**Background**

We are a two-person workshop that builds combat robots to order for single competitors. A customer has asked for an invertible two-wheel drum spinner in the 3 lb class. We expect to build about two a year. Matches last three minutes, in an indoor arena with a steel floor, loose debris and plate joints standing up to 1.5 mm.

**Goals**

- The weapon throws an opponent of equal mass at 5 m/s in a hit lasting 2 ms, and the robot survives the reaction wherever along the weapon the hit falls.
- It drives and fights on either face. The weapon clears the floor joints both ways.
- It drives at 3.5 m/s or more.
- It survives being thrown: take 50 times its own weight on one wheel.
- A damaged wheel can be changed between matches without opening the body.

**Constraints**

- Mass ready to fight: 1,361 g at most. Safety items removed before the match are not weighed.
- With its weapon made safe, it fits our carrying case, 210 x 180 x 90 mm inside.
- Supply: 14.8 V nominal, to suit the customer's chargers, with a mean draw of 175 W over the match.
- Event rules: outside the arena the weapon is locked against turning either way, even at full throttle. The main switch is worked from outside, a light shows that power is on, and loss of radio signal stops all motion.
- Materials, bought parts and outside work: 1,500 euros a robot at most.

**Design reasoning**

**What the hit and the scales demand**

Throwing 1.361 kg at 5 m/s in 2 ms takes 1.361 × 5 / 0.002 = 3,400 N. This is a mean; the peak of a hard bite is higher. The drum is 64 mm wide, so I also place the load at its end. Landing puts 50 × 13.4 N = 670 N on one tyre. Mass decides most of the rest.

**Decisions**

1. **Wheels inside the frames.** Outboard wheels would save the flanks, but each axle would then hang from one end and the tyres would meet the opponent first. I put each wheel in a well behind a 9 mm flank, thinned to 4 mm at mid-height in two pockets. The axle is held at both ends. The robot is 189 mm wide.

2. **Skids carry the nose.** The drum sweeps 58.6 mm. Tyres that lifted it clear by themselves would need to be over 61 mm across, and a two-wheeler needs a third support anyway. I use 51 mm tyres, which stand 10.5 mm beyond each cover, and a skid at each end of the drum with a foot below and a horn above. The tooth clears the floor by 2.1 mm upright and 3.0 mm inverted.

3. **A belt drives the drum.** A motor inside the drum would save length, but its shaft would take the hit: on 4 mm, 1,700 N across the 8.5 mm between drum and skid gives 14.5 N m / 6.3 mm³ = 2,300 MPa. The motor therefore sits 54.7 mm behind. A 20-tooth pulley drives a smooth track on the drum at 2:1, so the drum runs at 17,800 rpm without load. At 30 A the motor pulls 0.115 N m / 9.55 mm = 12 N. I estimate that the belt slips at 40 N, so a hit slips the belt before it can load the motor much.

4. **One tooth.** At 4.5 m/s the robot closes 15 mm in one turn of the drum. Two teeth would halve that to 7.6 mm, less than the tooth's 8 mm height. The tooth has two parallel striking faces, 10 mm apart. With a single face and a ramp behind it, an inverted robot would strike downward, or lead with the ramp in reverse. Instead the driver reverses the drum from the transmitter, and the other face strikes upward. A hit at the tip of one plate bends the tooth's root to 3,400 N × 8.2 mm / 133 mm³ = 210 MPa, the same either way. A counterweight balances the single tooth.

5. **A drum of plates.** A drum milled from solid hard steel would have fewer joints, but the price aim rules out that much machining. Seven 8 mm plates of 450 HB wear steel are laser-cut and clamped by nine M4 bolts, five on one side of the belt and two on the other. The five inner plates are opened to 35 mm, leaving three lugs and a least wall of 3.8 mm. If one of them takes a whole hit at its tip, the wall on each side of the tooth sees about 3,400 N × 9.9 mm / 2 / 19.3 mm³ = 870 MPa. An eighth plate would add over 40 g, which the class limit does not allow.

6. **A fixed shaft ties the frames.** Two HK1012 needle bearings run on a 10 mm case-hardened shaft. A hit at the drum's end puts 3,400 × 53.8 / 43.6 = 4.2 kN on the nearer bearing, against 6.95 kN static. Bending in the shaft is 1,700 N × 23.7 mm / 92 mm³ = 440 MPa for a central hit, and 2,900 × 23.7 / 92 = 750 MPa for one at the end. End screws clamp washers to the shaft, so they never squeeze the drum, which keeps 0.3 mm play at each end.

7. **Drive motors set back.** In line with the wheels, the left gear motor would run into the weapon motor. I place both 24 mm behind the axles and use a 12:48 spur pair after a 5:1 reducer. Grip limits each wheel to about 6.7 N × 1.0 × 25.5 mm = 0.17 N m. The drive gives 0.15 N m lasting and 0.30 N m peak, so the tyres slip before the motors stall.

8. **A metal ring round a plastic carrier.** Two identical 7075 frame halves, the shaft and a 7075 rear wall close the ring. Inside, one PA12 carrier holds the drive motors, axle ends, battery and most of the electronics; the weapon motor's bracket and its controller sit on the floor. The 2 mm covers are phenolic laminate. Carbon laminate is stiffer, but costs more and conducts.

9. **Block and pin as the lock.** A pin through both horns would stop the tooth, but only after most of a turn. A block fitted over the tooth, on the same pin, holds it both ways. It comes off to fight.

**Making two a year**

No piece has hard tooling except the tyre's small mould.

- Frame halves, rear wall and motor bracket: milled 7075. Inner corners are rounded for the cutter.
- Drum plates: laser-cut, then bored and drilled on the mill, because they centre on the core.
- Skids: laser-cut 7075, countersunk on both faces so that one shape fits either side.
- Lid and floor: routed from sheet, so all their features are plain holes, slots and outlines.
- Carrier, guards, wheel cores and lock block: nylon powder printing.
- Shaft, core, axles, spacers, thrust rings, end washers and motor pulley: turned; the pulley's grooves are then milled. Shaft and axles are hardened and ground.
- Wheel gears and pinions: turned and hobbed.
- Tyres: rubber, cast cold on their cores.
- Power board: etched and soldered. Battery pad and liner: cut from sheet.

**Bought parts and wiring**

I buy the motors, reducers, controllers, receiver, battery, switch, belt, bearings, bushes, plugs, lock pin, clip and fasteners. The pack is 14.8 V, 0.75 Ah. The power board is to carry a 40 A fuse for 30 + 2 × 4.5 = 39 A; the fuse isn't in the model yet. A trough in the carrier keeps crossing leads off the spinning motor bells. The switch sits under a hole in the lid, and a second hole waits for the power light.

**Assembly**

1. Press the inserts into the carrier and fit the gear motors with their pinions.
2. Screw on the floor with its motor guard, then the frame halves with their skids, then the rear wall.
3. Drop in the wheels and screw the axles in through the flanks.
4. Press bearings and thrust rings into the core. Stack the drum on its bolts, tighten the nuts crosswise to 3 N m, and balance to 2 g mm.
5. Set the end spacers in the core's ends, loop the belt over the drum, bring the drum in from the front, and push the shaft through. Tighten the end screws to 6 N m and wedge them with cone-point screws.
6. Fit the weapon motor and slide its bracket to tension the belt. It has 0.6 mm each way.
7. Fit guards, controllers, receiver, power board and battery, then the lid.

For service, an axle unscrews from outside and its wheel lifts out with both covers on. The drum bearings are oiled before each match.

**Check against the brief**

| Target | Verdict |
|---|---|
| 1,361 g | To be tested. The pieces add up to an estimated 1,352 g, so there is almost no room for additions, and the board's fuse, light and regulator and the drum plates' thicker walls have yet to be counted |
| Case 210 x 180 x 90 mm | Met: 189 wide, 150 long and 80 high with the lock on |
| Throw at 5 m/s, survive the reaction | Throw: to be tested. Survival: not met yet. The bearings' rating covers the mean load at the worst place; the shaft's 750 MPa under an end hit and the inner plates' 870 MPa beside the tooth are the weak spots. A half-sine hit peaks at 1.57 times the mean: 1,180 MPa in the shaft, and 1,370 MPa in the plates, which yield at about 1,200 MPa. The plates' 3.8 mm wall must be thickened, and the shaft's size and steel worked out for that peak |
| Either face, 1.5 mm joints | Driving and joints: met, with 2.1 and 3.0 mm under the tooth on unworn skids. Fighting inverted: to be tested. The drum runs in reverse and the tooth's second face strikes upward, with the same 8 mm height and the same 210 MPa at its root |
| 3.5 m/s | To be tested: 4.5 m/s without load |
| 670 N on one wheel | To be tested. The axle's body sees 330 MPa between its supports; its M4 stud in the nylon carrier is the weak spot. That end takes 670 × 9.5 / 25.5 = 250 N, still to be worked out for the stud's 3 mm neck and its insert |
| Wheel change with the body closed | Met: the axle draws out through the flank, and the 51 mm wheel lifts from its 54 mm well, which the covers leave open |
| 14.8 V, 175 W, three minutes | To be tested: 8.75 Wh needed, 11.1 Wh nominal in the pack |
| Lock, switch and light | Switch: met, through a hole in the lid. Light: not met yet; its hole is there, but the light itself is not drawn and must be added to the board. Lock: to be tested at full throttle |
| Stop on lost signal | To be tested in a closed box |
| 1,500 euros | Not costed; parts and outside work must be priced before release. Laser-cut plates, phenolic covers, printed nylon and stock motors serve it |
| Two a year | Met: only the tyre needs a mould |

I accept these trade-offs:

- The gear motors suit a three-minute match, not steady pushing.
- The drum bearings have no seals. With loose debris about, this stays open: if a run in grit harms them, the core's ends need seals.
- The rear wall leans on both covers, so the robot must not fight without them.

The rear wall's web is 3 mm thick. A web of 1.8 mm would save 5 g, but a sharp tooth may dent it, and 3 mm is (3 / 1.8)² = 2.8 times as strong in bending. Only about 5.5 mm of foam lies between its middle and the battery's liner, and a tooth that reaches the pack can set it on fire. I therefore do not release the robot until a dummy pack behind this web stays whole under hits from a drum like this one. If it does not, the web must be thickened further, with only 9 g free.

design.py (build123d, millimetres) builds the pieces and their assembly, and ends with product, the parts list, where each made piece names the folder of its shop programs. Its other words: bodies: what moves as one, the first standing still; joins: how the copies of a body hold; joints: a tree, each at 0 in the pose drawn; couples: gears, screws, belts and cables; rolls: how it runs on the floor; cables: drawn only; order: each copy with the way it comes from, and how far; show: about six seconds of the product at work; along: threaded on before the wire is fixed; beside: lies by the product; yearly: how many are made in a year; spec: the ratings, loads, sizes and flows of such a product; drives: what moves each axis; unit: two parts of one bought reducer or screw; tolerances: datums, sizes and fits that matter, by piece. Part 1 of 2:

FILE: design.py
"""Invertible two-wheel drum spinner combat robot of the 3 lb class.

Sizes are in the body's own axes: x along the drum toward the robot's left, y to the rear from the
drum's axis, z up from the middle plane. BODY stands these axes on the tyres and skids.
"""
from math import acos, asin, atan2, copysign, cos, degrees, hypot, pi, radians, sin, sqrt, tan

from build123d import *


# Screw threads: size: (pitch, clearance hole)
THREAD = {2: (0.4, 2.4), 3: (0.5, 3.4), 4: (0.7, 4.5), 6: (1, 6.6)}
LEAD_IN = 0.3
SLIP = 0.02  # off a shaft that slides into a reamed hole
PRESS = 0.02  # interference of bushes and plugs
END_PLAY = 0.3  # at each end of the drum and of each wheel

# Frame half
FRAME_T = 26
HALF_T = FRAME_T / 2
FLANK_X, FLANK_END_Y = 94.5, 86.5
BEVEL, FACET_R = 6.5, 8
BOSS_X, BOSS_BACK_Y = 45.5, 10.3
NOSE_X, NOSE_ANGLE = 62.5, 48  # the front facet
TAIL_Y, TAIL_ANGLE = 104, 54  # the rear facet
INNER_X = 60  # where the carrier bears
WELL_X, WELL_Y = 85.5, (31, 85)
FRONT_RIB, REAR_RIB = 5, 3
CORNER_R = 2.2
RECESS_D, RECESS_X = 16, 68
HEAD_BORE_D, HEAD_BORE_X = 12.5, 53.3  # the shaft draws out through here
FLANK_POCKETS, FLANK_POCKET_H, FLANK_POCKET_DEPTH, FLANK_POCKET_R = [(33, 53), (63, 83)], 15, 5, 5.5
LOCK_AT, LOCK_L, LOCK_TIP_Z = (63.3, 2.3), 8, 3.2  # a cone point wedges behind the end screw's head, and holds the frame out on its washer
EAR_SCREWS = [(63, 20.6), (63, 26.9)]
TAIL_SCREW = (74, 98.3)
M3_THREAD_L, M3_DRILL_L = 7, 8.5  # blind holes in aluminium
SKID_SCREWS = [(0, 9.5), (0, -9.5)]  # y and z on the boss's inner face
RELIEF_D, RELIEF_X = 14, 70  # room for the pinion
POST_X, POST_Y = 68.5, 93.5
FRAME_CORNERS = [
    (BOSS_X, -HALF_T, 0), (NOSE_X, -HALF_T, 0),
    (FLANK_X, (FLANK_X - NOSE_X) * tan(radians(NOSE_ANGLE)) - HALF_T, FACET_R), (FLANK_X, FLANK_END_Y, FACET_R),
    (FLANK_X - (TAIL_Y - FLANK_END_Y) / tan(radians(TAIL_ANGLE)), TAIL_Y, 0), (POST_X, TAIL_Y, 1), (POST_X, POST_Y, 4),
    (78.5, POST_Y, CORNER_R), (83, WELL_Y[1] + REAR_RIB, CORNER_R), (INNER_X, WELL_Y[1] + REAR_RIB, 0.5), (INNER_X, WELL_Y[1], 0.5),
    (WELL_X, WELL_Y[1], CORNER_R), (WELL_X, WELL_Y[0], CORNER_R), (INNER_X, WELL_Y[0], 0.5), (INNER_X, 24, 3), (58, 21, 3), (58, 16, 3),
    (BOSS_X, BOSS_BACK_Y, 0.5)]
FRAME_POCKET = [(62.5, 11.5, CORNER_R), (72, 11.5, CORNER_R), (84.8, WELL_Y[0] - FRONT_RIB, CORNER_R),
                (68.5, WELL_Y[0] - FRONT_RIB, CORNER_R), (68.5, 17.5, 4)]
# The bevel runs round the boss as a cone that meets the front facet's two bevels.
CONE_ANGLE = degrees(asin(sin(radians(NOSE_ANGLE)) / sqrt(2)))
CONE_SWEEP = 90 - degrees(atan2(cos(radians(NOSE_ANGLE)), 1))
CONE_X = 62

# Drum
PLATE_T, PLATES_LEFT, PLATES_RIGHT = 8, 5, 2
DRUM_W = (PLATES_LEFT + PLATES_RIGHT + 1) * PLATE_T
GROOVE_X = -DRUM_W / 2 + (PLATES_RIGHT + 0.5) * PLATE_T
DRUM_R, TOOTH_R, WEIGHT_R = 21.3, 29.3, 24.3
TOOTH_AT, TOOTH_W = 60, 10  # the angle of the tooth's middle, and its width between two parallel faces
WEIGHT_ANGLES = (201.2, 278.8)  # the counterweight that balances the tooth
WEIGHT_RAMP, ROOT_R = 6, 3.5
PLATE_EDGE = 0.4
BOLTS, BOLT_R, BOLT_HOLE = 9, 14.5, 4.1
WINDOW_R, WINDOW_W, WINDOW_TIP_R, WINDOW_CORNER = 19.7, 8.4, 15.7, 1.1  # corners round
PILOT_D = 22  # every plate is bored to this, and centres on the core
RING_BORE, LUGS, LUG_W, LUG_ROOT_R = 35, 3, 7.6, 2  # each lug of an inner plate has a bolt through it
RING_RELIEF_R, RING_RELIEFS = 19.2, [(11, 60), (26, 240)]  # diameter and angle: under tooth and counterweight, they balance each other
DRUM_BEARING, NEEDLE_D, NEEDLES, CUP_WALL = (10, 14, 12), 1.5, 18, 0.5  # HK1012: bore, outside, width
CUP_PRESS = 0.03  # a drawn cup in aluminium takes a bore within R7
SHAFT_D, SHAFT_SLIP = DRUM_BEARING[0], 0.01  # the needles run on the shaft
SHAFT_L = 2 * HEAD_BORE_X  # the end screws clamp their washers to the shaft, and nothing clamps the drum
SHAFT_THREAD_L, END_WASHER = 11, (6.2, 12.4, 3)
THRUST_X, THRUST_BORE, THRUST_SEAT_D, THRUST_T, THRUST_PRESS = 30, 10.2, 15, 2, 0.05  # bronze rings in the core's ends
BEARING_X = THRUST_X - THRUST_T - 0.2 - DRUM_BEARING[2] / 2
HOLLOW_X = BEARING_X - DRUM_BEARING[2] / 2 - 0.3
CORE_L, CORE_D, CORE_BORE = DRUM_W - 0.4, PILOT_D - 0.03, 19
END_SPACER_D, END_SPACER_EDGE, SPACER_BORE = 14.5, 0.4, 10.1  # each stands in the core's end, which keeps it centred while the shaft is out

# Skid
SKID_T, SKID_BORE, SKID_SINK_D = 5, 10.2, 6.9
SKID_X = BOSS_X - SKID_T
FOOT_Z, FOOT_R, FOOT_HOLE_AT, FOOT_HOLE = -24.5, 7, (0, -19), 3
HORN_AT, HORN_R, HORN_HOLE = (12.5, 26.5), 4.5, 5  # the lock pin goes through both holes
SKID_CORNERS = [(0, 14.3, 6), (-7, 12, 3), (-11.3, 5, 2), (-13.3, 3, 1), (-13.3, -3.5, 1), (-11.5, -5.5, 2), (-10.5, -9, 3),
                (-6, -14.5, 6), (-FOOT_R, FOOT_Z, 0), (FOOT_R, FOOT_Z, 0), (6, -14.5, 6), (10.3, -8, 4)]
HORN_ROOTS = [(10.3, 16, 6), (6.8, 23, 4)]

# Weapon lock: outside the arena a block sits over the tooth and is pinned between the horns; it lies behind the robot when that is armed
PIN_D, PIN_L, PIN_HEAD, PIN_HOLE_D, PIN_HOLE_AT = 4.8, 102, (8, 1.6), 1.6, 97
CLIP_WIRE, CLIP_L = 1.2, 24
BLOCK_W, BLOCK_R, BLOCK_ANGLES, BLOCK_CORNER, BLOCK_HOLE, BLOCK_PLAY = 16, 35, (35, 130), 2, 5.2, 0.4
LOCKED_TURN, GRIP_W, GRIP_R = 30, 7, 50  # locked, the drum stands so far back from where it is drawn; the grip keeps fingers off its circle
PIN_LIES_AT, CLIP_LIES_AT, BLOCK_LIES_AT, BLOCK_LIES_TURNED = (-70, 140), (-30, 148), (-80, 90), 60

# Belt: HTD 3M, 201 long
BELT_PITCH, BELT_TEETH, BELT_W = 3, 67, 6
BELT_BACK, BELT_LAND = 0.8, 0.38  # outside and inside the pitch line
BELT_TOOTH = [(0.35, 1.1), (0.62, 0.92), (0.83, 0.55), (1.05, 0)]
MOTOR_TEETH, PULLEY_W = 20, 7
GROOVE_R, GROOVE_SINK, GROOVE_MOUTH = 0.9, 0.38, 1.2
# The drum's pulley is smooth. With 35 N in each strand the belt's teeth slip on it at about 40 N; the motor pulls 12 N.
DRUM_PULLEY_D = 35.2
TRACK_W, TRACK_FLARE, TRACK_RIM_D = 6.6, 0.3, 39  # two flared rims keep the belt off the bracket, guards and covers
DRUM_PITCH_R, MOTOR_PITCH_R = DRUM_PULLEY_D / 2 + BELT_TOOTH[0][1] + BELT_LAND, MOTOR_TEETH * BELT_PITCH / (2 * pi)
CENTRES = BELT_PITCH * BELT_TEETH / 4
for _ in range(8):
    BELT_LEAN = asin((DRUM_PITCH_R - MOTOR_PITCH_R) / CENTRES)
    BELT_RUN = (BELT_PITCH * BELT_TEETH - DRUM_PITCH_R * (pi + 2 * BELT_LEAN) - MOTOR_PITCH_R * (pi - 2 * BELT_LEAN)) / 2
    CENTRES = BELT_RUN / cos(BELT_LEAN)

# Weapon motor and its bracket
MOTOR_D, MOTOR_L, MOTOR_BASE_L, MOTOR_SHAFT, MOTOR_Z = 27.5, 36, 7, 4, -2
MOTOR_CROSS = (16, 19)  # the screw holes of 28 mm outrunners; the leads leave between them
MOTOR_THREAD_L, SHAFT_FLAT = 4, 0.5
MOTOR_Y = sqrt(CENTRES**2 - MOTOR_Z**2)
BELT_TILT = asin(MOTOR_Z / CENTRES)
MOTOR_TURN = degrees(pi / 2 - BELT_LEAN + BELT_TILT + BELT_RUN % BELT_PITCH / MOTOR_PITCH_R)
BRACKET_X, BRACKET_T, BRACKET_TOP_Y = -5, 6, 64.8
BRACKET_BORE, BRACKET_SINK_D, BRACKET_SINK = 8, 6.4, 3.2
RAIL_PITCH, RAIL_W, RAIL_H, RAIL_L, RAIL_SCREWS_X = 32, 5.2, 5, 22.5, (2, 17)  # two feet that run along the motor, on the floor
RAILS_Y = (MOTOR_Y - RAIL_PITCH / 2, MOTOR_Y + RAIL_PITCH / 2)
RAIL_SCREWS = [(x, y) for x in RAIL_SCREWS_X for y in RAILS_Y]
BRACKET_Y = (RAILS_Y[0] - RAIL_W / 2, RAILS_Y[1] + RAIL_W / 2)
BRACKET_CORNERS = [(BRACKET_Y[0], -HALF_T, 0), (BRACKET_Y[1], -HALF_T, 0), (BRACKET_Y[1], RAIL_H - HALF_T, 0), (BRACKET_TOP_Y, 7, 5.5),
                   (BRACKET_TOP_Y, HALF_T, 0), (BRACKET_Y[0], HALF_T, 0)]
BRACKET_SCREW_Y, BRACKET_THREAD_L = 39, 6.3  # holds the lid down beside the belt
TENSION = 0.6  # the bracket slides so far each way
MOTOR_X = BRACKET_X + BRACKET_T / 2
BRACKET_TAP = (BRACKET_SCREW_Y - MOTOR_Y, HALF_T - MOTOR_Z, -BRACKET_T / 2)
RAIL_TAPS = [(y - MOTOR_Y, -HALF_T - MOTOR_Z, x - MOTOR_X) for x, y in RAIL_SCREWS]

# Wheels and their gears
WHEEL_Y, TYRE_D, TYRE_X, TYRE_W, TYRE_EDGE = 58, 51, 70, 12, 1.5
RIM_D, TYRE_LIP_D, TYRE_LIP_T = 44, 31, 2
SIPES, SIPE_W, SIPE_DEPTH = 24, 0.6, 0.15
RIM_KEYS, RIM_KEY_D = 12, 2
RIM_GROOVES, RIM_GROOVE_W, RIM_GROOVE_DEPTH = (17, 19.2), 1, 2.5
MODULE, GEAR_TEETH, PINION_TEETH, SHIFT, BACKLASH = 0.8, 48, 12, 0.3, 0.1
GEAR_X, GEAR_W, GEAR_RECESS_D, GEAR_RECESS = 63, 5, 32, 3
AXLE_D = 5  # the flank's hole, through which the axle draws out, is set on the wheel's axis
BUSH_D, BUSH_L, BUSH_FLANGE_D, BUSH_FLANGE_T = 7, 5, 10, 1
HUB_D, HUB_ENDS = 11, (BUSH_FLANGE_T, WELL_X - END_PLAY - BUSH_FLANGE_T - GEAR_X)  # from the gear's inner face
CORE_SCREWS, CORE_SCREW_R, CORE_WEB_X, CORE_HOLE_D, CORE_HOLE_R = 3, 11.5, 77, 7, 10.7
AXLE_L, AXLE_STUD_L, AXLE_RELIEF = FLANK_X - 1 - INNER_X, 4, (3, 1.1)  # its M4 stud screws into the carrier
AXLE_KEY, AXLE_KEY_DEPTH = 2.5, 3
PINION_Y = WHEEL_Y + MODULE * (GEAR_TEETH + PINION_TEETH) / 2
PINION_W, PINION_BORE = 6, 4.05

# Drive gear motors
REDUCER_D, REDUCER_L, REDUCER_RATIO, REDUCER_PILOT, REDUCER_SCREW_R = 20, 15, 5, 12, 8  # the pinion passes the pilot's hole
REDUCER_THREAD_L = 5
DRIVE_D, DRIVE_L, DRIVE_BASE_L = 23, 19, 4
OUTPUT_D = 4 - SLIP

# Lid and floor
COVER_T, COVER_FRONT_Y, COVER_BACK_Y = 2, 32.5, 122
COVER_CORNERS = [(29, COVER_FRONT_Y, 4), (53, 23, 6), (59.5, 15.8, 5), (68.8, 15.8, 5), (68.8, 29, 4), (59.5, 39, 2), (59.5, 81, 2),
                 (80.5, 98, 3.7), (64, 109.8, 30), (44, COVER_BACK_Y, 3)]
BELT_GAP_W, LID_GAP_Y, FLOOR_GAP_Y = 8, 43, 58
GUARD_POST = (-23.2, 44)
SWITCH_AT, LIGHT_AT, SIGHT_D = (-36.3, 60), (-36.3, 47), 2.5  # holes for the switch's key and the power light
SPARE_HOLES = [(-17.7, 62), (BRACKET_X, 62)]
FLOOR_WINDOW = (MOTOR_L + 1, 20, 3)  # room for the weapon motor
WINDOW_AT = (MOTOR_X + FLOOR_WINDOW[0] / 2, MOTOR_Y)
BELLY, BELLY_GAP, BELLY_SLOT = (MOTOR_L + 10, 23.4, 3.8), 1, (14, 2)  # the guard under that window
BELLY_X = WINDOW_AT[0] + 2.5
BELLY_PEGS, PEG_HOLE = [(BELLY_X + 19.5, MOTOR_Y + k * 7) for k in (-1, 1)], 2.1
VENT, VENTS_X = (16, 3.4), (25, 31, 37, 43, 49)  # air for the drive motors

# Rear wall: an arch behind the battery, between the tails of the frame
REAR_Y, REAR_T, REAR_LEG_T, REAR_LUG_T = 120, 8, 2.8, 3
REAR_KNEE_X, REAR_FOOT_X, REAR_END_X = 43.5, POST_X, 78
REAR_POCKET, REAR_POCKET_DEPTH = (72, 20), 5
REAR_R, REAR_EDGE = 3.2, 1
REAR_LIP, REAR_LIP_H, REAR_LIP_GAP = (76, 1.5), 1, 0.3  # a lip behind each cover's edge passes a hit on to that cover
REAR_SCREW_X = TAIL_SCREW[0]

# Carrier and front guards
WALL_T, WALL_FRONT_Y, SHELF_T = 4, 24.5, 1.2
WALL_X = INNER_X - WALL_T
DIVIDER_Y, DIVIDER_T = 95.5, 3
SADDLE_X, SADDLE_T, SADDLE_WALL, SADDLE_PLAY = 41.2, 2.5, 2, 0.3  # a ring round each reducer's tail ties it to the divider
STOP_T, STOP_H = 2.4, 12  # so low that two fingers take the pack by its ends
CARRIER_FEET = [(45, 113), (-45, 113), (52, 63), (-52, 63)]
INSERTS, INSERT_BOSS_D, INSERT_BOSS_H = {3: (4, 5), 4: (5, 4)}, 7.6, 7.5  # thread: outside, length
TROUGH_X, TROUGH_Y, TROUGH_Z, TROUGH_WALL = (-18.2, 36.4), (65.6, 73), 8.8, 0.9
FENCE_T, FENCE_X, FENCE_Y = 1.2, -19.4, (48.5, 63.6)  # the belt slips on edge between fence and pulley
PROP_Y = (38, 68)  # a wall beside the weapon motor's bell, which props the lid and the trough
GUARD_T, GUARD_Y = 2.4, COVER_FRONT_Y + 0.3
GUARD_KNEE_X, GUARD_END = 29, (52.5, 23.7)
GUARD_FOOT, GUARD_INNER_FOOT = (46, 29.5), (26, 36.8)

# Electrics
BATTERY = (76, 20.5, 24)
BATTERY_Y = DIVIDER_Y + DIVIDER_T + BATTERY[1] / 2
PAD = (40, 10, 8)  # squeezed by 30% between the liner and the rear wall
LINER = (BATTERY[0], BATTERY[2], 0.5)  # keeps the pack off the rear wall's edges, and lets it slide out
BOARD_T, BOARD_TOP = 1.6, 5
BOARD_CORNERS = [(-55.4, 34, 1), (-35, 34, 1), (-27.6, 36.8, 1), (-27.6, 48.6, 1), (-20, 48.6, 1), (-20, 63.5, 1), (-26.3, 63.5, 1),
                 (-26.3, 67.3, 1), (-55.4, 67.3, 1)]
BOARD_SCREWS, BOARD_HOLE, BOARD_RESTS = [CARRIER_FEET[3], (-31, 39.6)], 2.4, [(-30, 63.3), (-53.8, 43)]
SOCKET_L, PLUG_L, PLUG_W, PLUG_H, PLUG_PITCH = 11, 9.5, 10.2, 5.2, 5  # XT30
SOCKET_AT = (-50.4, 63, 9.4)  # the pair lies over the board on a pigtail, and lifts out to be pulled apart
SWITCH, SWITCH_OFFSET, TAB_PITCH, TAB_HOLE, LEAD_HOLE = (12.7, 12.7, 6.4), 2.6, 6.5, 2.4, 2.15
CONTACT_Z = 4.8  # where the switch's screw seats
SWITCH_TABS = [(SWITCH_AT[0] + SWITCH_OFFSET + k * TAB_PITCH / 2, SWITCH_AT[1] - SWITCH[1] / 2 - 2) for k in (-1, 1)]
PADS = {"pack": [(-52.4, 37.2), (-46.4, 37.2)], "weapon": [(-22.7, 54.9), (-22.7, 60.9)], "left": [(-26.3, 50.7), (-21.7, 50.7)],
        "right": [(-47, 62), (-42.4, 62)], "receiver": [(-38.4, 36.2), (-34.8, 36.2)]}
DRIVE_ESC, DRIVE_ESC_Y, RIGHT_ESC_X = (13, 22, 6), 45, -40.5
WEAPON_ESC, WEAPON_SOCKET = (30, 16, 7), (1.5, 4.5)
MOTOR_PLUG, MOTOR_PLUG_NOSE, MOTOR_PLUG_PITCH = (11, 5.2, 7), 4, 3.5  # MR30
RECEIVER, RECEIVER_AT, AERIAL_L = (9, 20, 15), (44, 4.5), 31
SERVO_PLUG, SERVO_NOSE, SERVO_PITCH = (7.6, 2.4, 9), 5, 2.54

# The robot stands nose up on the feet of its skids.
PITCH = degrees(asin((FOOT_R - TYRE_D / 2) / hypot(WHEEL_Y, FOOT_Z)) + atan2(-FOOT_Z, WHEEL_Y))
BODY = Pos(0, 0, TYRE_D / 2 + WHEEL_Y * sin(radians(PITCH))) * Rot(-PITCH, 0, 0)
OVER = Rot(0, 180, 0)
SIDES = [BODY, BODY * OVER]  # left, right: the right side is the left one turned over
BASE = (Align.CENTER, Align.CENTER, Align.MIN)
HUNG = (Align.CENTER, Align.CENTER, Align.MAX)


def polar(radius, angle):
    return radius * cos(radians(angle)), radius * sin(radians(angle))


def across(x, y=0, z=0):
    """A place whose own z runs along the axles."""
    return Location(Plane((x, y, z), x_dir=(0, 1, 0), z_dir=(1, 0, 0)))


def rearward(x, y, z):
    """A place whose own z points to the rear."""
    return Pos(x, y, z) * Rot(-90, 0, 0)


def rounded(corners):
    """A polygon through corners (x, y, radius)."""
    with BuildSketch() as outline:
        Polygon(*[c[:2] for c in corners], align=None)
        for x, y, radius in corners:
            if radius:
                fillet(outline.vertices().sort_by_distance((x, y, 0))[0], radius)
    return outline.sketch


def section(profile):
    """The half section of a round piece through points (radius, z)."""
    with BuildSketch(Plane.XZ) as half:
        Polygon(*profile, align=None)
    return half.sketch


def sleeve(bore, outside, length, edge=0.2):
    a, b = bore / 2, outside / 2
    return [(a + edge, 0), (b - edge, 0), (b, edge), (b, length - edge), (b - edge, length), (a + edge, length), (a, length - edge), (a, edge)]


def with_flat(d, flat):
    with BuildSketch() as shape:
        Circle(d / 2)
        with Locations((d - flat, 0)):
            Rectangle(d, d, mode=Mode.SUBTRACT)
    return shape.sketch


def tap_drill(size):
    return size - THREAD[size][0]


# ---------------------------------------------------------------- frame and covers

def flank_pockets():
    with BuildSketch(Plane.YZ.offset(WELL_X)) as pockets:
        for start, end in FLANK_POCKETS:
            with Locations(((start + end) / 2, 0)):
                RectangleRounded(end - start, FLANK_POCKET_H, FLANK_POCKET_R)
    return pockets.sketch


def make_frame_half():
    nose, knee, hip, tail = FRAME_CORNERS[1:5]
    run_on = 30
    facets = [(nose[0] - run_on / tan(radians(NOSE_ANGLE)), nose[1] - run_on, 0), knee, hip,
              (tail[0] - run_on / tan(radians(TAIL_ANGLE)), tail[1] + run_on, 0), (0, tail[1] + run_on, 0), (0, nose[1] - run_on, 0)]
    with BuildPart() as frame:
        extrude(rounded(facets), HALF_T, both=True)
        chamfer([e for e in frame.edges() if abs(e.center().Z) > HALF_T - 0.1 and e.center().X > BOSS_X], BEVEL)
        with BuildSketch():  # the plan, open on the bevelled sides
            add(rounded([(BOSS_X, -HALF_T - 1, 0), (FLANK_X + 1, -HALF_T - 1, 0), (FLANK_X + 1, TAIL_Y, 0), *FRAME_CORNERS[5:]]))
            add(rounded(FRAME_POCKET), mode=Mode.SUBTRACT)
        extrude(amount=FRAME_T, both=True, mode=Mode.INTERSECT)
        with BuildSketch(Plane.YZ):  # round nose of the boss
            Rectangle(FRAME_T, 2 * FRAME_T, align=(Align.MAX, Align.CENTER))
            Circle(HALF_T, mode=Mode.SUBTRACT)
        extrude(amount=FLANK_X, mode=Mode.SUBTRACT)
        with BuildSketch(Plane.XY.rotated((-CONE_SWEEP, 0, 0))):
            rise = tan(radians(CONE_ANGLE))
            Polygon((CONE_X - 2, -HALF_T - 2 * rise), (CONE_X + 14, -HALF_T - 2 * rise), (CONE_X + 14, -HALF_T + 14 * rise), align=None)
        revolve(axis=Axis.X, revolution_arc=2 * CONE_SWEEP, mode=Mode.SUBTRACT)
        for d, x0, x1, y in [(RECESS_D, RECESS_X, FLANK_X, 0), (HEAD_BORE_D, HEAD_BORE_X, RECESS_X, 0), (SHAFT_D, BOSS_X, HEAD_BORE_X, 0),
                             (AXLE_D, WELL_X, FLANK_X, WHEEL_Y), (RELIEF_D, INNER_X, RELIEF_X, PINION_Y)]:
            with Locations(across(x0, y)):
                Cylinder(d / 2, x1 - x0, align=BASE, mode=Mode.SUBTRACT)
        for d, mouth in [(SHAFT_D, across(BOSS_X)), (AXLE_D, across(FLANK_X, WHEEL_Y) * OVER)]:
            with Locations(mouth):
                Cone(d / 2 + LEAD_IN, d / 2, LEAD_IN, align=BASE, mode=Mode.SUBTRACT)
        with Locations(*[across(BOSS_X, *p) * OVER for p in SKID_SCREWS]):
            CounterBoreHole(tap_drill(3) / 2, 3 / 2, M3_THREAD_L, M3_DRILL_L)
        with Locations(rearward(REAR_SCREW_X, TAIL_Y, 0)):
            Cylinder(4 / 2, TAIL_Y - POST_Y + 1, align=HUNG, mode=Mode.SUBTRACT)
        extrude(flank_pockets(), FLANK_POCKET_DEPTH, mode=Mode.SUBTRACT)
        with Locations(LOCK_AT):
            Hole(4 / 2)
        for face in (Plane.XY.offset(HALF_T), Plane.XY.reverse().offset(HALF_T)):
            with Locations(*[Plane((*p, face.origin.Z), z_dir=face.z_dir) for p in (*EAR_SCREWS, TAIL_SCREW)]):
                CounterBoreHole(tap_drill(3) / 2, 3 / 2, M3_THREAD_L, M3_DRILL_L)
    return frame.part


def rear_outline():
    slant = atan2(REAR_Y - TAIL_Y, REAR_FOOT_X - REAR_KNEE_X)
    outside = [(REAR_FOOT_X + REAR_LEG_T / sin(slant) - (y - TAIL_Y) / tan(slant), y, REAR_R) for y in (TAIL_Y + REAR_LUG_T, REAR_Y + REAR_T)]
    half = [(REAR_KNEE_X, REAR_Y, REAR_R), (REAR_FOOT_X, TAIL_Y, 0), (REAR_END_X, TAIL_Y, 0), (REAR_END_X, TAIL_Y + REAR_LUG_T, 0), *outside]
    return rounded([*half, *[(-x, y, r) for x, y, r in half[::-1]]])


def rear_pocket():
    with BuildSketch(Plane.XZ.offset(-REAR_Y)) as pocket:
        RectangleRounded(*REAR_POCKET, REAR_R)
    return pocket.sketch


def rear_lip():
    with BuildSketch() as lip, Locations((0, COVER_BACK_Y + REAR_LIP_GAP)):
        Rectangle(*REAR_LIP, align=(Align.CENTER, Align.MIN))
    return lip.sketch


def make_rear_wall():
    with BuildPart() as wall:
        extrude(rear_outline(), HALF_T, both=True)
        back = wall.faces().filter_by(lambda f: f.normal_at().Y > 0.5)
        chamfer(back.edges().filter_by(Plane.XY), REAR_EDGE)
        with BuildSketch(Plane.XZ), GridLocations(2 * REAR_END_X, FRAME_T, 2, 2):  # the lugs' corners follow the frame's bevels
            RegularPolygon(BEVEL, 4)
        extrude(amount=-REAR_Y, mode=Mode.SUBTRACT)
        extrude(rear_lip(), HALF_T + REAR_LIP_H, both=True)
        extrude(rear_pocket(), -REAR_POCKET_DEPTH, mode=Mode.SUBTRACT)
        with Locations(*[rearward(side * REAR_SCREW_X, TAIL_Y, 0) for side in (1, -1)]):
            Hole(THREAD[4][1] / 2)
    return wall.part


def cover_outline(gap_y):
    """Both covers have this outline, with a gap for the belt."""
    right, left = GROOVE_X - BELT_GAP_W / 2, GROOVE_X + BELT_GAP_W / 2
    gap = [(right, COVER_FRONT_Y, 0.5), (right, gap_y, 1.2), (left, gap_y, 1.2), (left, COVER_FRONT_Y, 0.5)]
    return rounded([*COVER_CORNERS, *[(-x, y, r) for x, y, r in COVER_CORNERS[::-1]], *gap])


FRAME_SCREWS = [(side * x, y) for side in (1, -1) for x, y in (*EAR_SCREWS, TAIL_SCREW)]
GUARD_FEET = [GUARD_INNER_FOOT, GUARD_FOOT, (-GUARD_FOOT[0], GUARD_FOOT[1]), GUARD_POST]
LID_HOLES = [*FRAME_SCREWS, GUARD_POST, *SPARE_HOLES]
LID_SLOTS = [(BRACKET_X, BRACKET_SCREW_Y)]
FLOOR_HOLES = [*[p for p in FRAME_SCREWS if p[1] != EAR_SCREWS[1][1]], *GUARD_FEET, *CARRIER_FEET]


def make_lid():
    with BuildPart() as lid:
        with BuildSketch():
            add(cover_outline(LID_GAP_Y))
            with Locations(LID_SLOTS):
                SlotCenterToCenter(2 * TENSION, THREAD[3][1], rotation=90, mode=Mode.SUBTRACT)
        extrude(amount=COVER_T)
        with Locations(LID_HOLES):
            Hole(THREAD[3][1] / 2)
        with Locations(SWITCH_AT, LIGHT_AT):
            Hole(SIGHT_D / 2)
    return lid.part


def make_floor():
    with BuildPart() as floor:
        with BuildSketch():
            add(cover_outline(FLOOR_GAP_Y))
            with Locations(RAIL_SCREWS):
                SlotCenterToCenter(2 * TENSION, THREAD[3][1], rotation=90, mode=Mode.SUBTRACT)
            with Locations(WINDOW_AT):
                RectangleRounded(*FLOOR_WINDOW, mode=Mode.SUBTRACT)
            with Locations(*[(side * x, PINION_Y) for side in (1, -1) for x in VENTS_X]):
                SlotOverall(*VENT, rotation=90, mode=Mode.SUBTRACT)
        extrude(amount=COVER_T)
        with Locations(FLOOR_HOLES):
            Hole(THREAD[3][1] / 2)
        with Locations(BELLY_PEGS):
            Hole(PEG_HOLE / 2)
    return floor.part


def make_motor_guard():  # keeps fingers and blades off the weapon motor's bell
    with BuildPart() as guard:
        with BuildSketch(), Locations((BELLY_X, MOTOR_Y)):
            RectangleRounded(*BELLY[:2], 3)
        extrude(amount=-BELLY[2])
        chamfer(guard.edges().group_by(Axis.Z)[0], 2)
        with Locations(across(MOTOR_X + 2, MOTOR_Y, MOTOR_Z + HALF_T + COVER_T)):
            Cylinder(MOTOR_D / 2 + BELLY_GAP, MOTOR_L - 1, align=BASE, mode=Mode.SUBTRACT)
        with BuildSketch(), Locations((BELLY_X, MOTOR_Y)), GridLocations(6, 0, 5, 1):
            SlotOverall(*BELLY_SLOT, rotation=90)
        extrude(amount=-BELLY[2], mode=Mode.SUBTRACT)
        with Locations(BELLY_PEGS):
            Cylinder(PEG_HOLE / 2 - 0.15, COVER_T - 0.3, align=BASE)
    return guard.part


def horn_flank(root, side):
    """Where the line from a root touches the horn's round end."""
    reach = Vector(root[:2]) - Vector(HORN_AT)
    x, y = polar(HORN_R, degrees(atan2(reach.Y, reach.X) + side * acos(HORN_R / reach.length)))
    return HORN_AT[0] + x, HORN_AT[1] + y, 0


def make_skid():
    rear, front = HORN_ROOTS
    with BuildPart() as skid:
        with BuildSketch():
            add(rounded([*SKID_CORNERS, rear, horn_flank(rear, 1), horn_flank(front, -1), front]))
            with Locations((0, FOOT_Z)):
                Circle(FOOT_R)
            with Locations(HORN_AT):
                Circle(HORN_R)
        extrude(amount=SKID_T)
        Hole(SKID_BORE / 2)
        for z, out in [(SKID_T, 1), (0, -1)]:  # sunk in both faces, so that it fits either side
            with Locations(*[Plane((*p, z), z_dir=(0, 0, out)) for p in SKID_SCREWS]):
                CounterSinkHole(THREAD[3][1] / 2, SKID_SINK_D / 2, counter_sink_angle=90)
        with Locations(HORN_AT):
            Hole(HORN_HOLE / 2)
        with Locations(FOOT_HOLE_AT):
            Hole(FOOT_HOLE / 2)
    return skid.part


def make_carrier():
    bay_y, stop_x, tray_l = DIVIDER_Y + DIVIDER_T, BATTERY[0] / 2 + 0.5, REAR_Y - 0.3 - DIVIDER_Y
    prop_x, saddle_r = TROUGH_X[1] - FENCE_T, REDUCER_D / 2 + SADDLE_WALL
    with BuildPart() as carrier:
        with BuildSketch(Plane.XY.offset(-HALF_T)):  # wheel walls and the battery's divider
            Polygon((WALL_X, WALL_FRONT_Y), (INNER_X, WALL_FRONT_Y), (INNER_X, bay_y), (0, bay_y), (0, DIVIDER_Y), (WALL_X, DIVIDER_Y), align=None)
            mirror(about=Plane.YZ)
        extrude(amount=FRAME_T)
        with BuildSketch(Plane.XY.offset(-HALF_T)):  # shelves for the drive controllers, and the tray that braces the divider
            Polygon((prop_x, 33.6), (WALL_X, 33.6), (WALL_X, PROP_Y[1]), (prop_x, PROP_Y[1]), align=None)
            Polygon((-WALL_X, 33.6), (-35, 33.6), (-27.8, 36.5), (-27.8, FENCE_Y[0]), (FENCE_X + FENCE_T, FENCE_Y[0]),
                    (FENCE_X + FENCE_T, 66), (-WALL_X, 66), align=None)
            with Locations((0, DIVIDER_Y)):
                Rectangle(2 * (stop_x + STOP_T), tray_l, align=(Align.CENTER, Align.MIN))
        extrude(amount=SHELF_T)
        with BuildSketch(Plane.XY.offset(-HALF_T)):  # fence beside the belt, prop beside the bell
            with Locations((FENCE_X, FENCE_Y[0])):
                Rectangle(FENCE_T, FENCE_Y[1] - FENCE_Y[0], align=Align.MIN)
            with Locations((prop_x, PROP_Y[0])):
                Rectangle(FENCE_T, PROP_Y[1] - PROP_Y[0], align=Align.MIN)
        extrude(amount=FRAME_T)
        with Locations(*[(side * (stop_x + STOP_T / 2), DIVIDER_Y, -HALF_T) for side in (1, -1)]):  # the battery's end stops
            Box(STOP_T, tray_l, STOP_H, align=(Align.CENTER, Align.MIN, Align.MIN))
        for x in (SADDLE_X, -SADDLE_X - SADDLE_T):
            with BuildSketch(Plane.YZ.offset(x)), Locations((PINION_Y, 0)):
                Circle(saddle_r)
                Rectangle(bay_y - PINION_Y, 2 * saddle_r, align=(Align.MIN, Align.CENTER))
                Circle((REDUCER_D + SADDLE_PLAY) / 2, mode=Mode.SUBTRACT)
            extrude(amount=SADDLE_T)
        with Locations((FENCE_X, FENCE_Y[1] - 2, TROUGH_Z)):  # bridge from the fence to the trough
            Box(2 * FENCE_T, TROUGH_Y[0] - FENCE_Y[1] + 2.5, HALF_T - TROUGH_Z, align=Align.MIN)
        with BuildSketch(Plane.XY.offset(HALF_T)):  # lugs that back the front guards
            Polygon((50.3, 27.6), (52.9, 26.6), (WALL_X, 26.6), (WALL_X, 31), (50.3, 31), align=None)
            mirror(about=Plane.YZ)
        extrude(amount=-7)
        with Locations((TROUGH_X[0], TROUGH_Y[0], TROUGH_Z)):  # cable trough, which keeps the leads off the motors' bells
            Box(TROUGH_X[1] - TROUGH_X[0], TROUGH_Y[1] - TROUGH_Y[0], HALF_T - TROUGH_Z, align=Align.MIN)
        with Locations((TROUGH_X[0], TROUGH_Y[0] + TROUGH_WALL, TROUGH_Z + TROUGH_WALL)):
            Box(TROUGH_X[1] - TROUGH_X[0], TROUGH_Y[1] - TROUGH_Y[0] - 2 * TROUGH_WALL, HALF_T, align=Align.MIN, mode=Mode.SUBTRACT)
        with Locations((11, TROUGH_Y[1], TROUGH_Z + TROUGH_WALL)):  # outlet to the weapon controller
            Box(10, 3, HALF_T, align=BASE, mode=Mode.SUBTRACT)
        with Locations((-WALL_X, DIVIDER_Y, 7)):  # notch for the battery's leads
            Box(WALL_X - SADDLE_X - SADDLE_T, DIVIDER_T, HALF_T, align=Align.MIN, mode=Mode.SUBTRACT)
        with Locations(*[(*p, -HALF_T) for p in CARRIER_FEET]):
            Cylinder(INSERT_BOSS_D / 2 + 0.6, INSERT_BOSS_H, align=BASE)
        for x, y in CARRIER_FEET[:2]:  # webs from the rear feet to the end stops
            with Locations((x - copysign(3, x), y, -HALF_T)):
                Box(4, 6, INSERT_BOSS_H, align=BASE)
        with Locations(*[(*p, -HALF_T) for p in (*BOARD_SCREWS, *BOARD_RESTS)]):
            Cylinder(2.6, HALF_T + BOARD_TOP - BOARD_T, align=BASE)
        with Locations(*[(*p, -HALF_T) for p in CARRIER_FEET]):
            Cylinder(4 / 2, INSERT_BOSS_H, align=BASE, mode=Mode.SUBTRACT)
        with Locations(*[(*p, BOARD_TOP - BOARD_T) for p in BOARD_SCREWS]):
            Hole(1.7 / 2, 7)
        for side in (Location(), OVER):
            with Locations(side * across(INNER_X, WHEEL_Y)):  # the axle's boss
                Cone(6.5, BUSH_FLANGE_D / 2, GEAR_X - END_PLAY - INNER_X, align=BASE)
                Cylinder((AXLE_D + 0.1) / 2, GEAR_X - INNER_X, align=BASE, mode=Mode.SUBTRACT)
            for d, y, z in [(REDUCER_PILOT + 0.1, PINION_Y, 0), (INSERTS[4][0], WHEEL_Y, 0),
                            *[(THREAD[2][1], PINION_Y, z) for z in (REDUCER_SCREW_R, -REDUCER_SCREW_R)]]:
                with Locations(side * across(WALL_X, y, z)):
                    Cylinder(d / 2, WALL_T, align=BASE, mode=Mode.SUBTRACT)
    return carrier.part


def guard_wall(start_x, side):
    end_x, end_y = GUARD_END
    with BuildSketch(Plane.XY.offset(-HALF_T)) as wall:
        Polygon(*[(side * x, y) for x, y in [(start_x, GUARD_Y), (GUARD_KNEE_X, GUARD_Y), GUARD_END, (end_x, end_y + GUARD_T + 0.2),
                                             (GUARD_KNEE_X + 0.4, GUARD_Y + GUARD_T), (start_x, GUARD_Y + GUARD_T)]][::side], align=None)
    return wall.sketch


def make_left_guard():
    feet = [(*p, -HALF_T) for p in GUARD_FEET[:2]]
    with BuildPart() as guard:
        extrude(guard_wall(GROOVE_X + BELT_GAP_W / 2, 1), FRAME_T, dir=(0, 0, 1))
        with Locations(feet):
            Cylinder(INSERT_BOSS_D / 2, INSERT_BOSS_H - 1, align=BASE)
            Cylinder(4 / 2, INSERT_BOSS_H - 1, align=BASE, mode=Mode.SUBTRACT)
    return guard.part


def make_right_guard():
    edge_x = GROOVE_X - BELT_GAP_W / 2
    with BuildPart() as guard:
        extrude(guard_wall(-edge_x, -1), FRAME_T, dir=(0, 0, 1))
        with BuildSketch(Plane.XY.offset(-HALF_T)):  # post between the covers
            with Locations(GUARD_POST):
                Circle(INSERT_BOSS_D / 2)
                Rectangle(GUARD_T, GUARD_POST[1] - GUARD_Y - 1, align=(Align.CENTER, Align.MAX))
        extrude(amount=FRAME_T)
        with Locations((*GUARD_FEET[2], -HALF_T)):
            Cylinder(INSERT_BOSS_D / 2, INSERT_BOSS_H - 1, align=BASE)
            Cylinder(4 / 2, INSERT_BOSS_H - 1, align=BASE, mode=Mode.SUBTRACT)
        with Locations(GUARD_POST):
            Hole(4 / 2)
    return guard.part


# ---------------------------------------------------------------- drum and its drive

BOLT_PLACES = [polar(BOLT_R, k * 360 / BOLTS) for k in range(BOLTS)]
LUG_PLACES = BOLT_PLACES[::BOLTS // LUGS]
WINDOW_CORNERS = [(WINDOW_TIP_R, 0, WINDOW_CORNER), (WINDOW_R, -WINDOW_W / 2, WINDOW_CORNER), (WINDOW_R, WINDOW_W / 2, WINDOW_CORNER)]


def drum_outline():
    """One tooth with a striking face on each side, and the counterweight opposite."""
    start, end = WEIGHT_ANGLES
    tip, root = [degrees(asin(TOOTH_W / 2 / r)) for r in (TOOTH_R, DRUM_R)]
    arcs = [(TOOTH_R, TOOTH_AT - tip, TOOTH_AT + tip), (DRUM_R, TOOTH_AT + root, start - WEIGHT_RAMP), (WEIGHT_R, start, end),
            (DRUM_R, end + WEIGHT_RAMP, TOOTH_AT - root + 360)]
    with BuildSketch() as outline:
        with BuildLine():
            for (r, a, b), (next_r, next_a, _) in zip(arcs, arcs[1:] + arcs[:1]):
                CenterArc((0, 0), r, a, b - a)
                Line(polar(r, b), polar(next_r, next_a))
        make_face()
        for angle in (start - WEIGHT_RAMP, end + WEIGHT_RAMP, TOOTH_AT - root, TOOTH_AT + root):
            fillet(outline.vertices().sort_by_distance((*polar(DRUM_R, angle), 0))[0], ROOT_R)
    return outline.sketch


def make_drum_end_plate():
    with BuildPart() as plate:
        extrude(drum_outline(), PLATE_T)
        chamfer(plate.edges().group_by(Axis.Z)[-1], PLATE_EDGE)
        with Locations((0, 0, PLATE_T)):
            CounterSinkHole(PILOT_D / 2, PILOT_D / 2 + LEAD_IN, counter_sink_angle=90)
        with Locations(BOLT_PLACES):
            Hole(BOLT_HOLE / 2)
        with BuildSketch():
            with PolarLocations(0, BOLTS, start_angle=180 / BOLTS):
                add(rounded(WINDOW_CORNERS))
        extrude(amount=PLATE_T, mode=Mode.SUBTRACT)
    return plate.part


def ring_opening(pilot):
    """What an inner plate lacks: all but the lugs that reach in to its pilot."""
    with BuildSketch() as opening:
        Circle(RING_BORE / 2)
        for d, angle in RING_RELIEFS:
            with Locations(polar(RING_RELIEF_R - d / 2, angle)):
                Circle(d / 2)
        with PolarLocations(RING_BORE / 2, LUGS):
            Rectangle(RING_BORE - pilot + 3, LUG_W, mode=Mode.SUBTRACT)
        fillet(opening.vertices().filter_by(lambda v: hypot(v.X, v.Y) > BOLT_R), LUG_ROOT_R)
        Circle(pilot / 2)
    return opening.sketch


def make_drum_ring():
    with BuildPart() as plate:
        extrude(drum_outline(), PLATE_T)
        chamfer(plate.edges().group_by(Axis.Z)[-1], PLATE_EDGE)
        extrude(ring_opening(PILOT_D), PLATE_T, mode=Mode.SUBTRACT)
        with Locations(LUG_PLACES):
            Hole(BOLT_HOLE / 2)
    return plate.part


def make_lock_block():  # built about the drum's axis; both faces of the tooth bear on it, so it holds both ways
    start, end = BLOCK_ANGLES
    middle = (start + end) / 2
    with BuildPart() as block:
        with BuildSketch() as outline:
            Polygon((0, 0), *[polar(2 * BLOCK_R, angle) for angle in (start, middle, end)], align=None)
            Circle(BLOCK_R, mode=Mode.INTERSECT)
            SlotCenterPoint(polar(BLOCK_R, middle), polar(GRIP_R - GRIP_W / 2, middle), GRIP_W)
            fillet(outline.vertices().filter_by(lambda v: abs(hypot(v.X, v.Y) - BLOCK_R) < 0.1), BLOCK_CORNER)
            add(offset(drum_outline().rotate(Axis.Z, LOCKED_TURN), BLOCK_PLAY, mode=Mode.PRIVATE), mode=Mode.SUBTRACT)
        extrude(amount=BLOCK_W)
        with Locations(Plane((*HORN_AT, BLOCK_W), z_dir=(0, 0, 1)), Plane((*HORN_AT, 0), z_dir=(0, 0, -1))):
            CounterSinkHole(BLOCK_HOLE / 2, BLOCK_HOLE / 2 + 2 * LEAD_IN, counter_sink_angle=90)
    return block.part


def tip_radius(teeth):
    return teeth * BELT_PITCH / (2 * pi) - BELT_LAND


def belt_groove(teeth):
    """One groove of an HTD 3M pulley, on +x: mouth, flank's end, root."""
    centre = tip_radius(teeth) - GROOVE_SINK
    mouth = (sqrt(tip_radius(teeth) ** 2 - GROOVE_MOUTH**2), GROOVE_MOUTH)
    reach = hypot(mouth[0] - centre, mouth[1])
    turn = atan2(mouth[1], mouth[0] - centre) + acos(GROOVE_R / reach)
    return mouth, (centre + GROOVE_R * cos(turn), GROOVE_R * sin(turn)), (centre - GROOVE_R, 0)


def pulley_outline(teeth):
    mouth, flank, root = (Vector(p) for p in belt_groove(teeth))
    mouth_in, flank_in = Vector(mouth.X, -mouth.Y), Vector(flank.X, -flank.Y)
    step = 360 / teeth
    with BuildSketch() as outline:
        with BuildLine():
            for k in range(teeth):
                a, b, c, d, e = (p.rotate(Axis.Z, k * step) for p in (mouth_in, flank_in, root, flank, mouth))
                Line(a, b)
                ThreePointArc(b, c, d)
                Line(d, e)
                ThreePointArc(e, polar(tip_radius(teeth), (k + 0.5) * step), mouth_in.rotate(Axis.Z, (k + 1) * step))
        make_face()
    return outline.sketch


CUP_SEAT_R = (DRUM_BEARING[1] - CUP_PRESS) / 2
# From the core's end inward, (radius, x): the thrust ring's seat, the bearing's seat, the hollow middle
CORE_INSIDE = [(THRUST_SEAT_D / 2 + LEAD_IN, CORE_L / 2), (THRUST_SEAT_D / 2, CORE_L / 2 - LEAD_IN), (THRUST_SEAT_D / 2, THRUST_X - THRUST_T),
               (CUP_SEAT_R + 0.1, THRUST_X - THRUST_T), (CUP_SEAT_R, THRUST_X - THRUST_T - LEAD_IN),
               (CUP_SEAT_R, HOLLOW_X), (CORE_BORE / 2, HOLLOW_X)]
BELT_TRACK = [(TRACK_RIM_D / 2, GROOVE_X - TRACK_W / 2 - TRACK_FLARE), (DRUM_PULLEY_D / 2, GROOVE_X - TRACK_W / 2),
              (DRUM_PULLEY_D / 2, GROOVE_X + TRACK_W / 2), (TRACK_RIM_D / 2, GROOVE_X + TRACK_W / 2 + TRACK_FLARE)]


def make_drum_core():
    with BuildPart() as core:
        Cylinder(CORE_D / 2, CORE_L)
        chamfer(core.edges().filter_by(GeomType.CIRCLE), LEAD_IN)
        with Locations((0, 0, GROOVE_X)):
            Cylinder(TRACK_RIM_D / 2, PLATE_T)
        revolve(section(BELT_TRACK), Axis.Z, mode=Mode.SUBTRACT)
        revolve(section([(0, CORE_L / 2), *CORE_INSIDE, *[(r, -z) for r, z in CORE_INSIDE[::-1]], (0, -CORE_L / 2)]), Axis.Z, mode=Mode.SUBTRACT)
        with Locations(BOLT_PLACES):
            Hole(BOLT_HOLE / 2)
    return core.part


def make_drum_shaft():
    with BuildPart() as shaft:
        Cylinder((SHAFT_D - SHAFT_SLIP) / 2, SHAFT_L)
        chamfer(shaft.edges().filter_by(GeomType.CIRCLE), 0.5)
        Hole(tap_drill(6) / 2)
        with Locations(Plane.XY.offset(SHAFT_L / 2), Plane.XY.reverse().offset(SHAFT_L / 2)):
            Cylinder(6 / 2, SHAFT_THREAD_L, align=HUNG, mode=Mode.SUBTRACT)
    return shaft.part


THRUST_RING = (THRUST_BORE, THRUST_SEAT_D + THRUST_PRESS, THRUST_T)


def make_thrust_ring():
    with BuildPart() as thrust:
        revolve(section(sleeve(*THRUST_RING)), Axis.Z)
    return thrust.part


def make_end_washer():  # keeps the frame on the shaft
    with BuildPart() as washer:
        revolve(section(sleeve(*END_WASHER)), Axis.Z)
    return washer.part


END_SPACER_L = SKID_X - THRUST_X - END_PLAY


def make_end_spacer():
    with BuildPart() as spacer:
        revolve(section(sleeve(SPACER_BORE, END_SPACER_D, END_SPACER_L, END_SPACER_EDGE)), Axis.Z)
    return spacer.part


MOTOR_HOLES = [polar(MOTOR_CROSS[k % 2] / 2, 45 + 90 * k) for k in range(4)]


def bracket_outline():
    return rounded([(y - MOTOR_Y, z - MOTOR_Z, r) for y, z, r in BRACKET_CORNERS])


def bracket_rails():
    with BuildSketch() as rails, Locations((0, RAIL_H / 2 - HALF_T - MOTOR_Z)), GridLocations(RAIL_PITCH, 0, 2, 1):
        Rectangle(RAIL_W, RAIL_H)
    return rails.sketch

def make_motor_bracket():  # built about the motor's axis, the motor's face at z = 0
    with BuildPart() as bracket:
        extrude(bracket_outline(), BRACKET_T, dir=(0, 0, -1))
        extrude(bracket_rails(), RAIL_L)
        Hole(BRACKET_BORE / 2)
        with Locations(*[Plane((*p, -BRACKET_T), z_dir=(0, 0, -1)) for p in MOTOR_HOLES]):
            CounterBoreHole(THREAD[3][1] / 2, BRACKET_SINK_D / 2, BRACKET_SINK)
        with Locations(rearward(*BRACKET_TAP)):
            CounterBoreHole(tap_drill(3) / 2, 3 / 2, BRACKET_THREAD_L, BRACKET_THREAD_L + 1)
        with Locations(*[rearward(*p) for p in RAIL_TAPS]):
            Cylinder(3 / 2, RAIL_H, align=BASE, mode=Mode.SUBTRACT)
    return bracket.part


def make_motor_pulley():
    with BuildPart() as pulley:
        extrude(pulley_outline(MOTOR_TEETH), PULLEY_W / 2, both=True)
        Hole(MOTOR_SHAFT / 2)
        with Locations(Plane.YZ):  # set screw
            Cylinder(3 / 2, MOTOR_PITCH_R, align=BASE, mode=Mode.SUBTRACT)
    return pulley.part


def on_belt(s, h):
    """The point s along the loop from the top of the drum's pulley, h outside the pitch line."""
    big, small, a = DRUM_PITCH_R, MOTOR_PITCH_R, BELT_LEAN
    s %= BELT_PITCH * BELT_TEETH
    if s < BELT_RUN:
        return (big + h) * sin(a) + s * cos(a), (big + h) * cos(a) - s * sin(a)
    s -= BELT_RUN
    if s < small * (pi - 2 * a):
        turn = pi / 2 - a - s / small
        return CENTRES + (small + h) * cos(turn), (small + h) * sin(turn)
    s -= small * (pi - 2 * a)
    if s < BELT_RUN:
        return CENTRES + (small + h) * sin(a) - s * cos(a), -(small + h) * cos(a) - s * sin(a)
    turn = a - pi / 2 - (s - BELT_RUN) / big
    return (big + h) * cos(turn), (big + h) * sin(turn)


def make_belt():
    tooth = [(-u, depth) for u, depth in BELT_TOOTH[::-1]] + BELT_TOOTH
    first, second = on_belt(0, BELT_BACK), on_belt(BELT_RUN, BELT_BACK)
    with BuildPart() as belt:
        with BuildSketch():
            with BuildLine():
                Line(first, second)
                ThreePointArc(second, (CENTRES + MOTOR_PITCH_R + BELT_BACK, 0), (second[0], -second[1]))
                Line((second[0], -second[1]), (first[0], -first[1]))
                ThreePointArc((first[0], -first[1]), (-DRUM_PITCH_R - BELT_BACK, 0), first)
            make_face()
            Polygon(*[on_belt(k * BELT_PITCH + u, -BELT_LAND - depth) for k in range(BELT_TEETH) for u, depth in tooth][::-1],
                    align=None, mode=Mode.SUBTRACT)
        extrude(amount=BELT_W / 2, both=True)
    return belt.part


# ---------------------------------------------------------------- wheels

def gear_outline(teeth, shift):
    """Involute teeth of 20 degrees, one of them on +x."""
    pitch_r, pressure = MODULE * teeth / 2, radians(20)
    base_r, tip_r, root_r = pitch_r * cos(pressure), pitch_r + MODULE * (1 + shift), pitch_r - MODULE * (1.25 - shift)
    thick = MODULE * (pi / 2 + 2 * shift * tan(pressure)) - BACKLASH

    def half(r):
        roll = acos(min(base_r / r, 1))
        return degrees(thick / (2 * pitch_r) + tan(pressure) - pressure - tan(roll) + roll)

    low = root_r + 0.4 * MODULE
    flank = [(r, half(r)) for r in (low, (low + tip_r) / 2, tip_r)]
    foot, step = half(low) + degrees(0.2 * MODULE / root_r), 360 / teeth
    with BuildSketch() as outline:
        with BuildLine():
            for k in range(teeth):
                at = k * step
                for way in (-1, 1):
                    Line(polar(root_r, at + way * foot), polar(low, at + way * half(low)))
                    ThreePointArc(*[polar(r, at + way * a) for r, a in flank])
                ThreePointArc(*[polar(tip_r, at + way * half(tip_r)) for way in (-1, 0, 1)])
                ThreePointArc(*[polar(root_r, at + a) for a in (foot, step / 2, step - foot)])
        make_face()
    return outline.sketch


CORE_SCREW_PLACES = [polar(CORE_SCREW_R, k * 360 / CORE_SCREWS) for k in range(CORE_SCREWS)]


def make_wheel_gear():
    with BuildPart() as gear:
        extrude(gear_outline(GEAR_TEETH, -SHIFT), GEAR_W)
        Cylinder(GEAR_RECESS_D / 2, GEAR_RECESS, align=BASE, mode=Mode.SUBTRACT)
        with Locations((0, 0, HUB_ENDS[0])):
            Cylinder(HUB_D / 2, HUB_ENDS[1] - HUB_ENDS[0], align=BASE)
        chamfer(gear.edges().group_by(Axis.Z)[-1], LEAD_IN)
        with Locations(Plane.XY.offset(HUB_ENDS[1])):
            CounterSinkHole(BUSH_D / 2, BUSH_D / 2 + LEAD_IN, counter_sink_angle=90)
        with Locations((0, 0, HUB_ENDS[0])):
            Cone(BUSH_D / 2 + LEAD_IN, BUSH_D / 2, LEAD_IN, align=BASE, mode=Mode.SUBTRACT)
        with Locations(CORE_SCREW_PLACES):
            Hole(3.2 / 2)
    return gear.part


CORE_BOSS = TYRE_X - GEAR_X - GEAR_W  # the wheel's pieces are built from the tyre's inner face
RIM_W = TYRE_W - TYRE_LIP_T


def rim_outline():
    with BuildSketch() as rim:
        Circle(RIM_D / 2)
        with PolarLocations(RIM_D / 2, RIM_KEYS, start_angle=180 / SIPES):
            Circle(RIM_KEY_D / 2, mode=Mode.SUBTRACT)
    return rim.sketch


def make_wheel_core():
    with BuildPart() as core:
        extrude(rim_outline(), RIM_W)
        Cylinder(CORE_SCREW_R + 3.5, CORE_BOSS, align=HUNG)
        with Locations((0, 0, CORE_WEB_X - TYRE_X)):
            Cylinder(TYRE_LIP_D / 2, RIM_W, align=BASE, mode=Mode.SUBTRACT)
        for radius in RIM_GROOVES:
            with BuildSketch():
                Circle(radius + RIM_GROOVE_W / 2)
                Circle(radius - RIM_GROOVE_W / 2, mode=Mode.SUBTRACT)
            extrude(amount=RIM_GROOVE_DEPTH, mode=Mode.SUBTRACT)
        with Locations(Plane.XY.reverse().offset(CORE_BOSS)):
            CounterSinkHole((HUB_D + 0.3) / 2, HUB_D / 2 + 0.6, counter_sink_angle=90)
        with Locations(CORE_SCREW_PLACES):
            Hole(2.2 / 2)
        with PolarLocations(CORE_HOLE_R, CORE_SCREWS, start_angle=180 / CORE_SCREWS):
            Hole(CORE_HOLE_D / 2)
    return core.part


def make_tyre():
    with BuildPart() as tyre:
        Cylinder(TYRE_D / 2, TYRE_W, align=BASE)
        fillet(tyre.edges().group_by(Axis.Z)[-1], TYRE_EDGE)
        Hole(TYRE_LIP_D / 2)
        with PolarLocations(TYRE_D / 2 + SIPE_W / 2 - SIPE_DEPTH, SIPES, start_angle=180 / SIPES):
            Hole(SIPE_W / 2)
        extrude(rim_outline(), RIM_W, mode=Mode.SUBTRACT)
    return tyre.part


AXLE_R = (AXLE_D - SLIP) / 2


def make_axle():  # its shoulder at z = 0
    with BuildPart() as axle:
        Cylinder(AXLE_R, AXLE_L, align=BASE)
        Cylinder(4 / 2, AXLE_STUD_L, align=HUNG)
        chamfer(axle.edges().group_by(Axis.Z)[0], 0.5)
        chamfer(axle.edges().filter_by(GeomType.CIRCLE).group_by(SortBy.RADIUS)[-1], 0.2)
        with BuildSketch():  # the thread's relief
            Circle(4 / 2)
            Circle(AXLE_RELIEF[0] / 2, mode=Mode.SUBTRACT)
        extrude(amount=-AXLE_RELIEF[1], mode=Mode.SUBTRACT)
        with BuildSketch(Plane.XY.offset(AXLE_L)):
            RegularPolygon(AXLE_KEY / 2, 6, major_radius=False)
        extrude(amount=-AXLE_KEY_DEPTH, mode=Mode.SUBTRACT)
        with Locations((0, 0, AXLE_L)):
            Hole(AXLE_KEY / 2 - 0.05, AXLE_KEY_DEPTH + 1)
    return axle.part


def make_pinion():
    with BuildPart() as pinion:
        extrude(gear_outline(PINION_TEETH, SHIFT), PINION_W)
        extrude(with_flat(PINION_BORE, SHAFT_FLAT), PINION_W, mode=Mode.SUBTRACT)
    return pinion.part


# ---------------------------------------------------------------- electrics

def make_power_board():
    with BuildPart() as board:
        extrude(rounded(BOARD_CORNERS), BOARD_T, dir=(0, 0, 1))
        for places, d in [(BOARD_SCREWS, BOARD_HOLE), (SWITCH_TABS, TAB_HOLE), (PADS["pack"] + PADS["weapon"], LEAD_HOLE)]:
            with Locations(places):
                Hole(d / 2)
    return board.part


def patch(length, width, thickness):
    with BuildPart() as sheet:
        with BuildSketch():
            RectangleRounded(length, width, 3)
        extrude(amount=thickness)
    return sheet.part


def make_battery_pad():
    return patch(*PAD)


def make_battery_liner():
    return patch(*LINER)


def make_battery():
    with BuildPart() as pack:
        Box(*BATTERY, align=BASE)
        fillet(pack.edges().filter_by(Axis.X), 2)
    return pack.part


def make_power_switch():
    with BuildPart() as switch:
        with Locations((SWITCH_OFFSET, 0)):
            Box(*SWITCH, align=BASE)
        with Locations((0, 0, SWITCH[2])):
            CounterBoreHole(2 / 2, 2.1, SWITCH[2] - CONTACT_Z)
        for x, y in SWITCH_TABS:
            with Locations((x - SWITCH_AT[0], y - SWITCH_AT[1], 2)):
                Cylinder(TAB_HOLE / 2 - 0.1, 4.5, align=HUNG)
                Box(TAB_HOLE - 0.2, 3, 1, align=(Align.CENTER, Align.MIN, Align.MAX))
    return switch.part


def make_switch_screw():  # its head bridges the two contacts
    return make_cap_screw(2, 4)


def make_battery_socket():
    with BuildPart() as socket:
        Box(PLUG_W, PLUG_H, SOCKET_L, align=HUNG)
        Box(PLUG_W - 1.6, PLUG_H - 1.6, 6, align=HUNG, mode=Mode.SUBTRACT)
    return socket.part


def plug(width, height, length, nose, wall=0.8):
    with BuildPart() as housing:
        Box(width, height, length, align=BASE)
        chamfer(housing.edges().filter_by(Axis.Z).group_by(Axis.X)[-1], height / 4)  # its key
        Box(width - 2 * wall + PRESS, height - 2 * wall + PRESS, nose, align=HUNG)
    return housing.part


def make_battery_plug():
    return plug(PLUG_W, PLUG_H, PLUG_L, 6)


def make_motor_plug():
    return plug(*MOTOR_PLUG, MOTOR_PLUG_NOSE)


def make_servo_plug():
    return plug(*SERVO_PLUG, SERVO_NOSE, wall=0.3)


def make_drive_controller():
    with BuildPart() as controller:
        Box(*DRIVE_ESC)
        fillet(controller.edges().filter_by(Axis.Y), 0.8)
        with Locations(rearward(0, DRIVE_ESC[1] / 2, 0)):
            Box(MOTOR_PLUG[0] - 1.6, MOTOR_PLUG[1] - 1.6, MOTOR_PLUG_NOSE, align=HUNG, mode=Mode.SUBTRACT)
    return controller.part
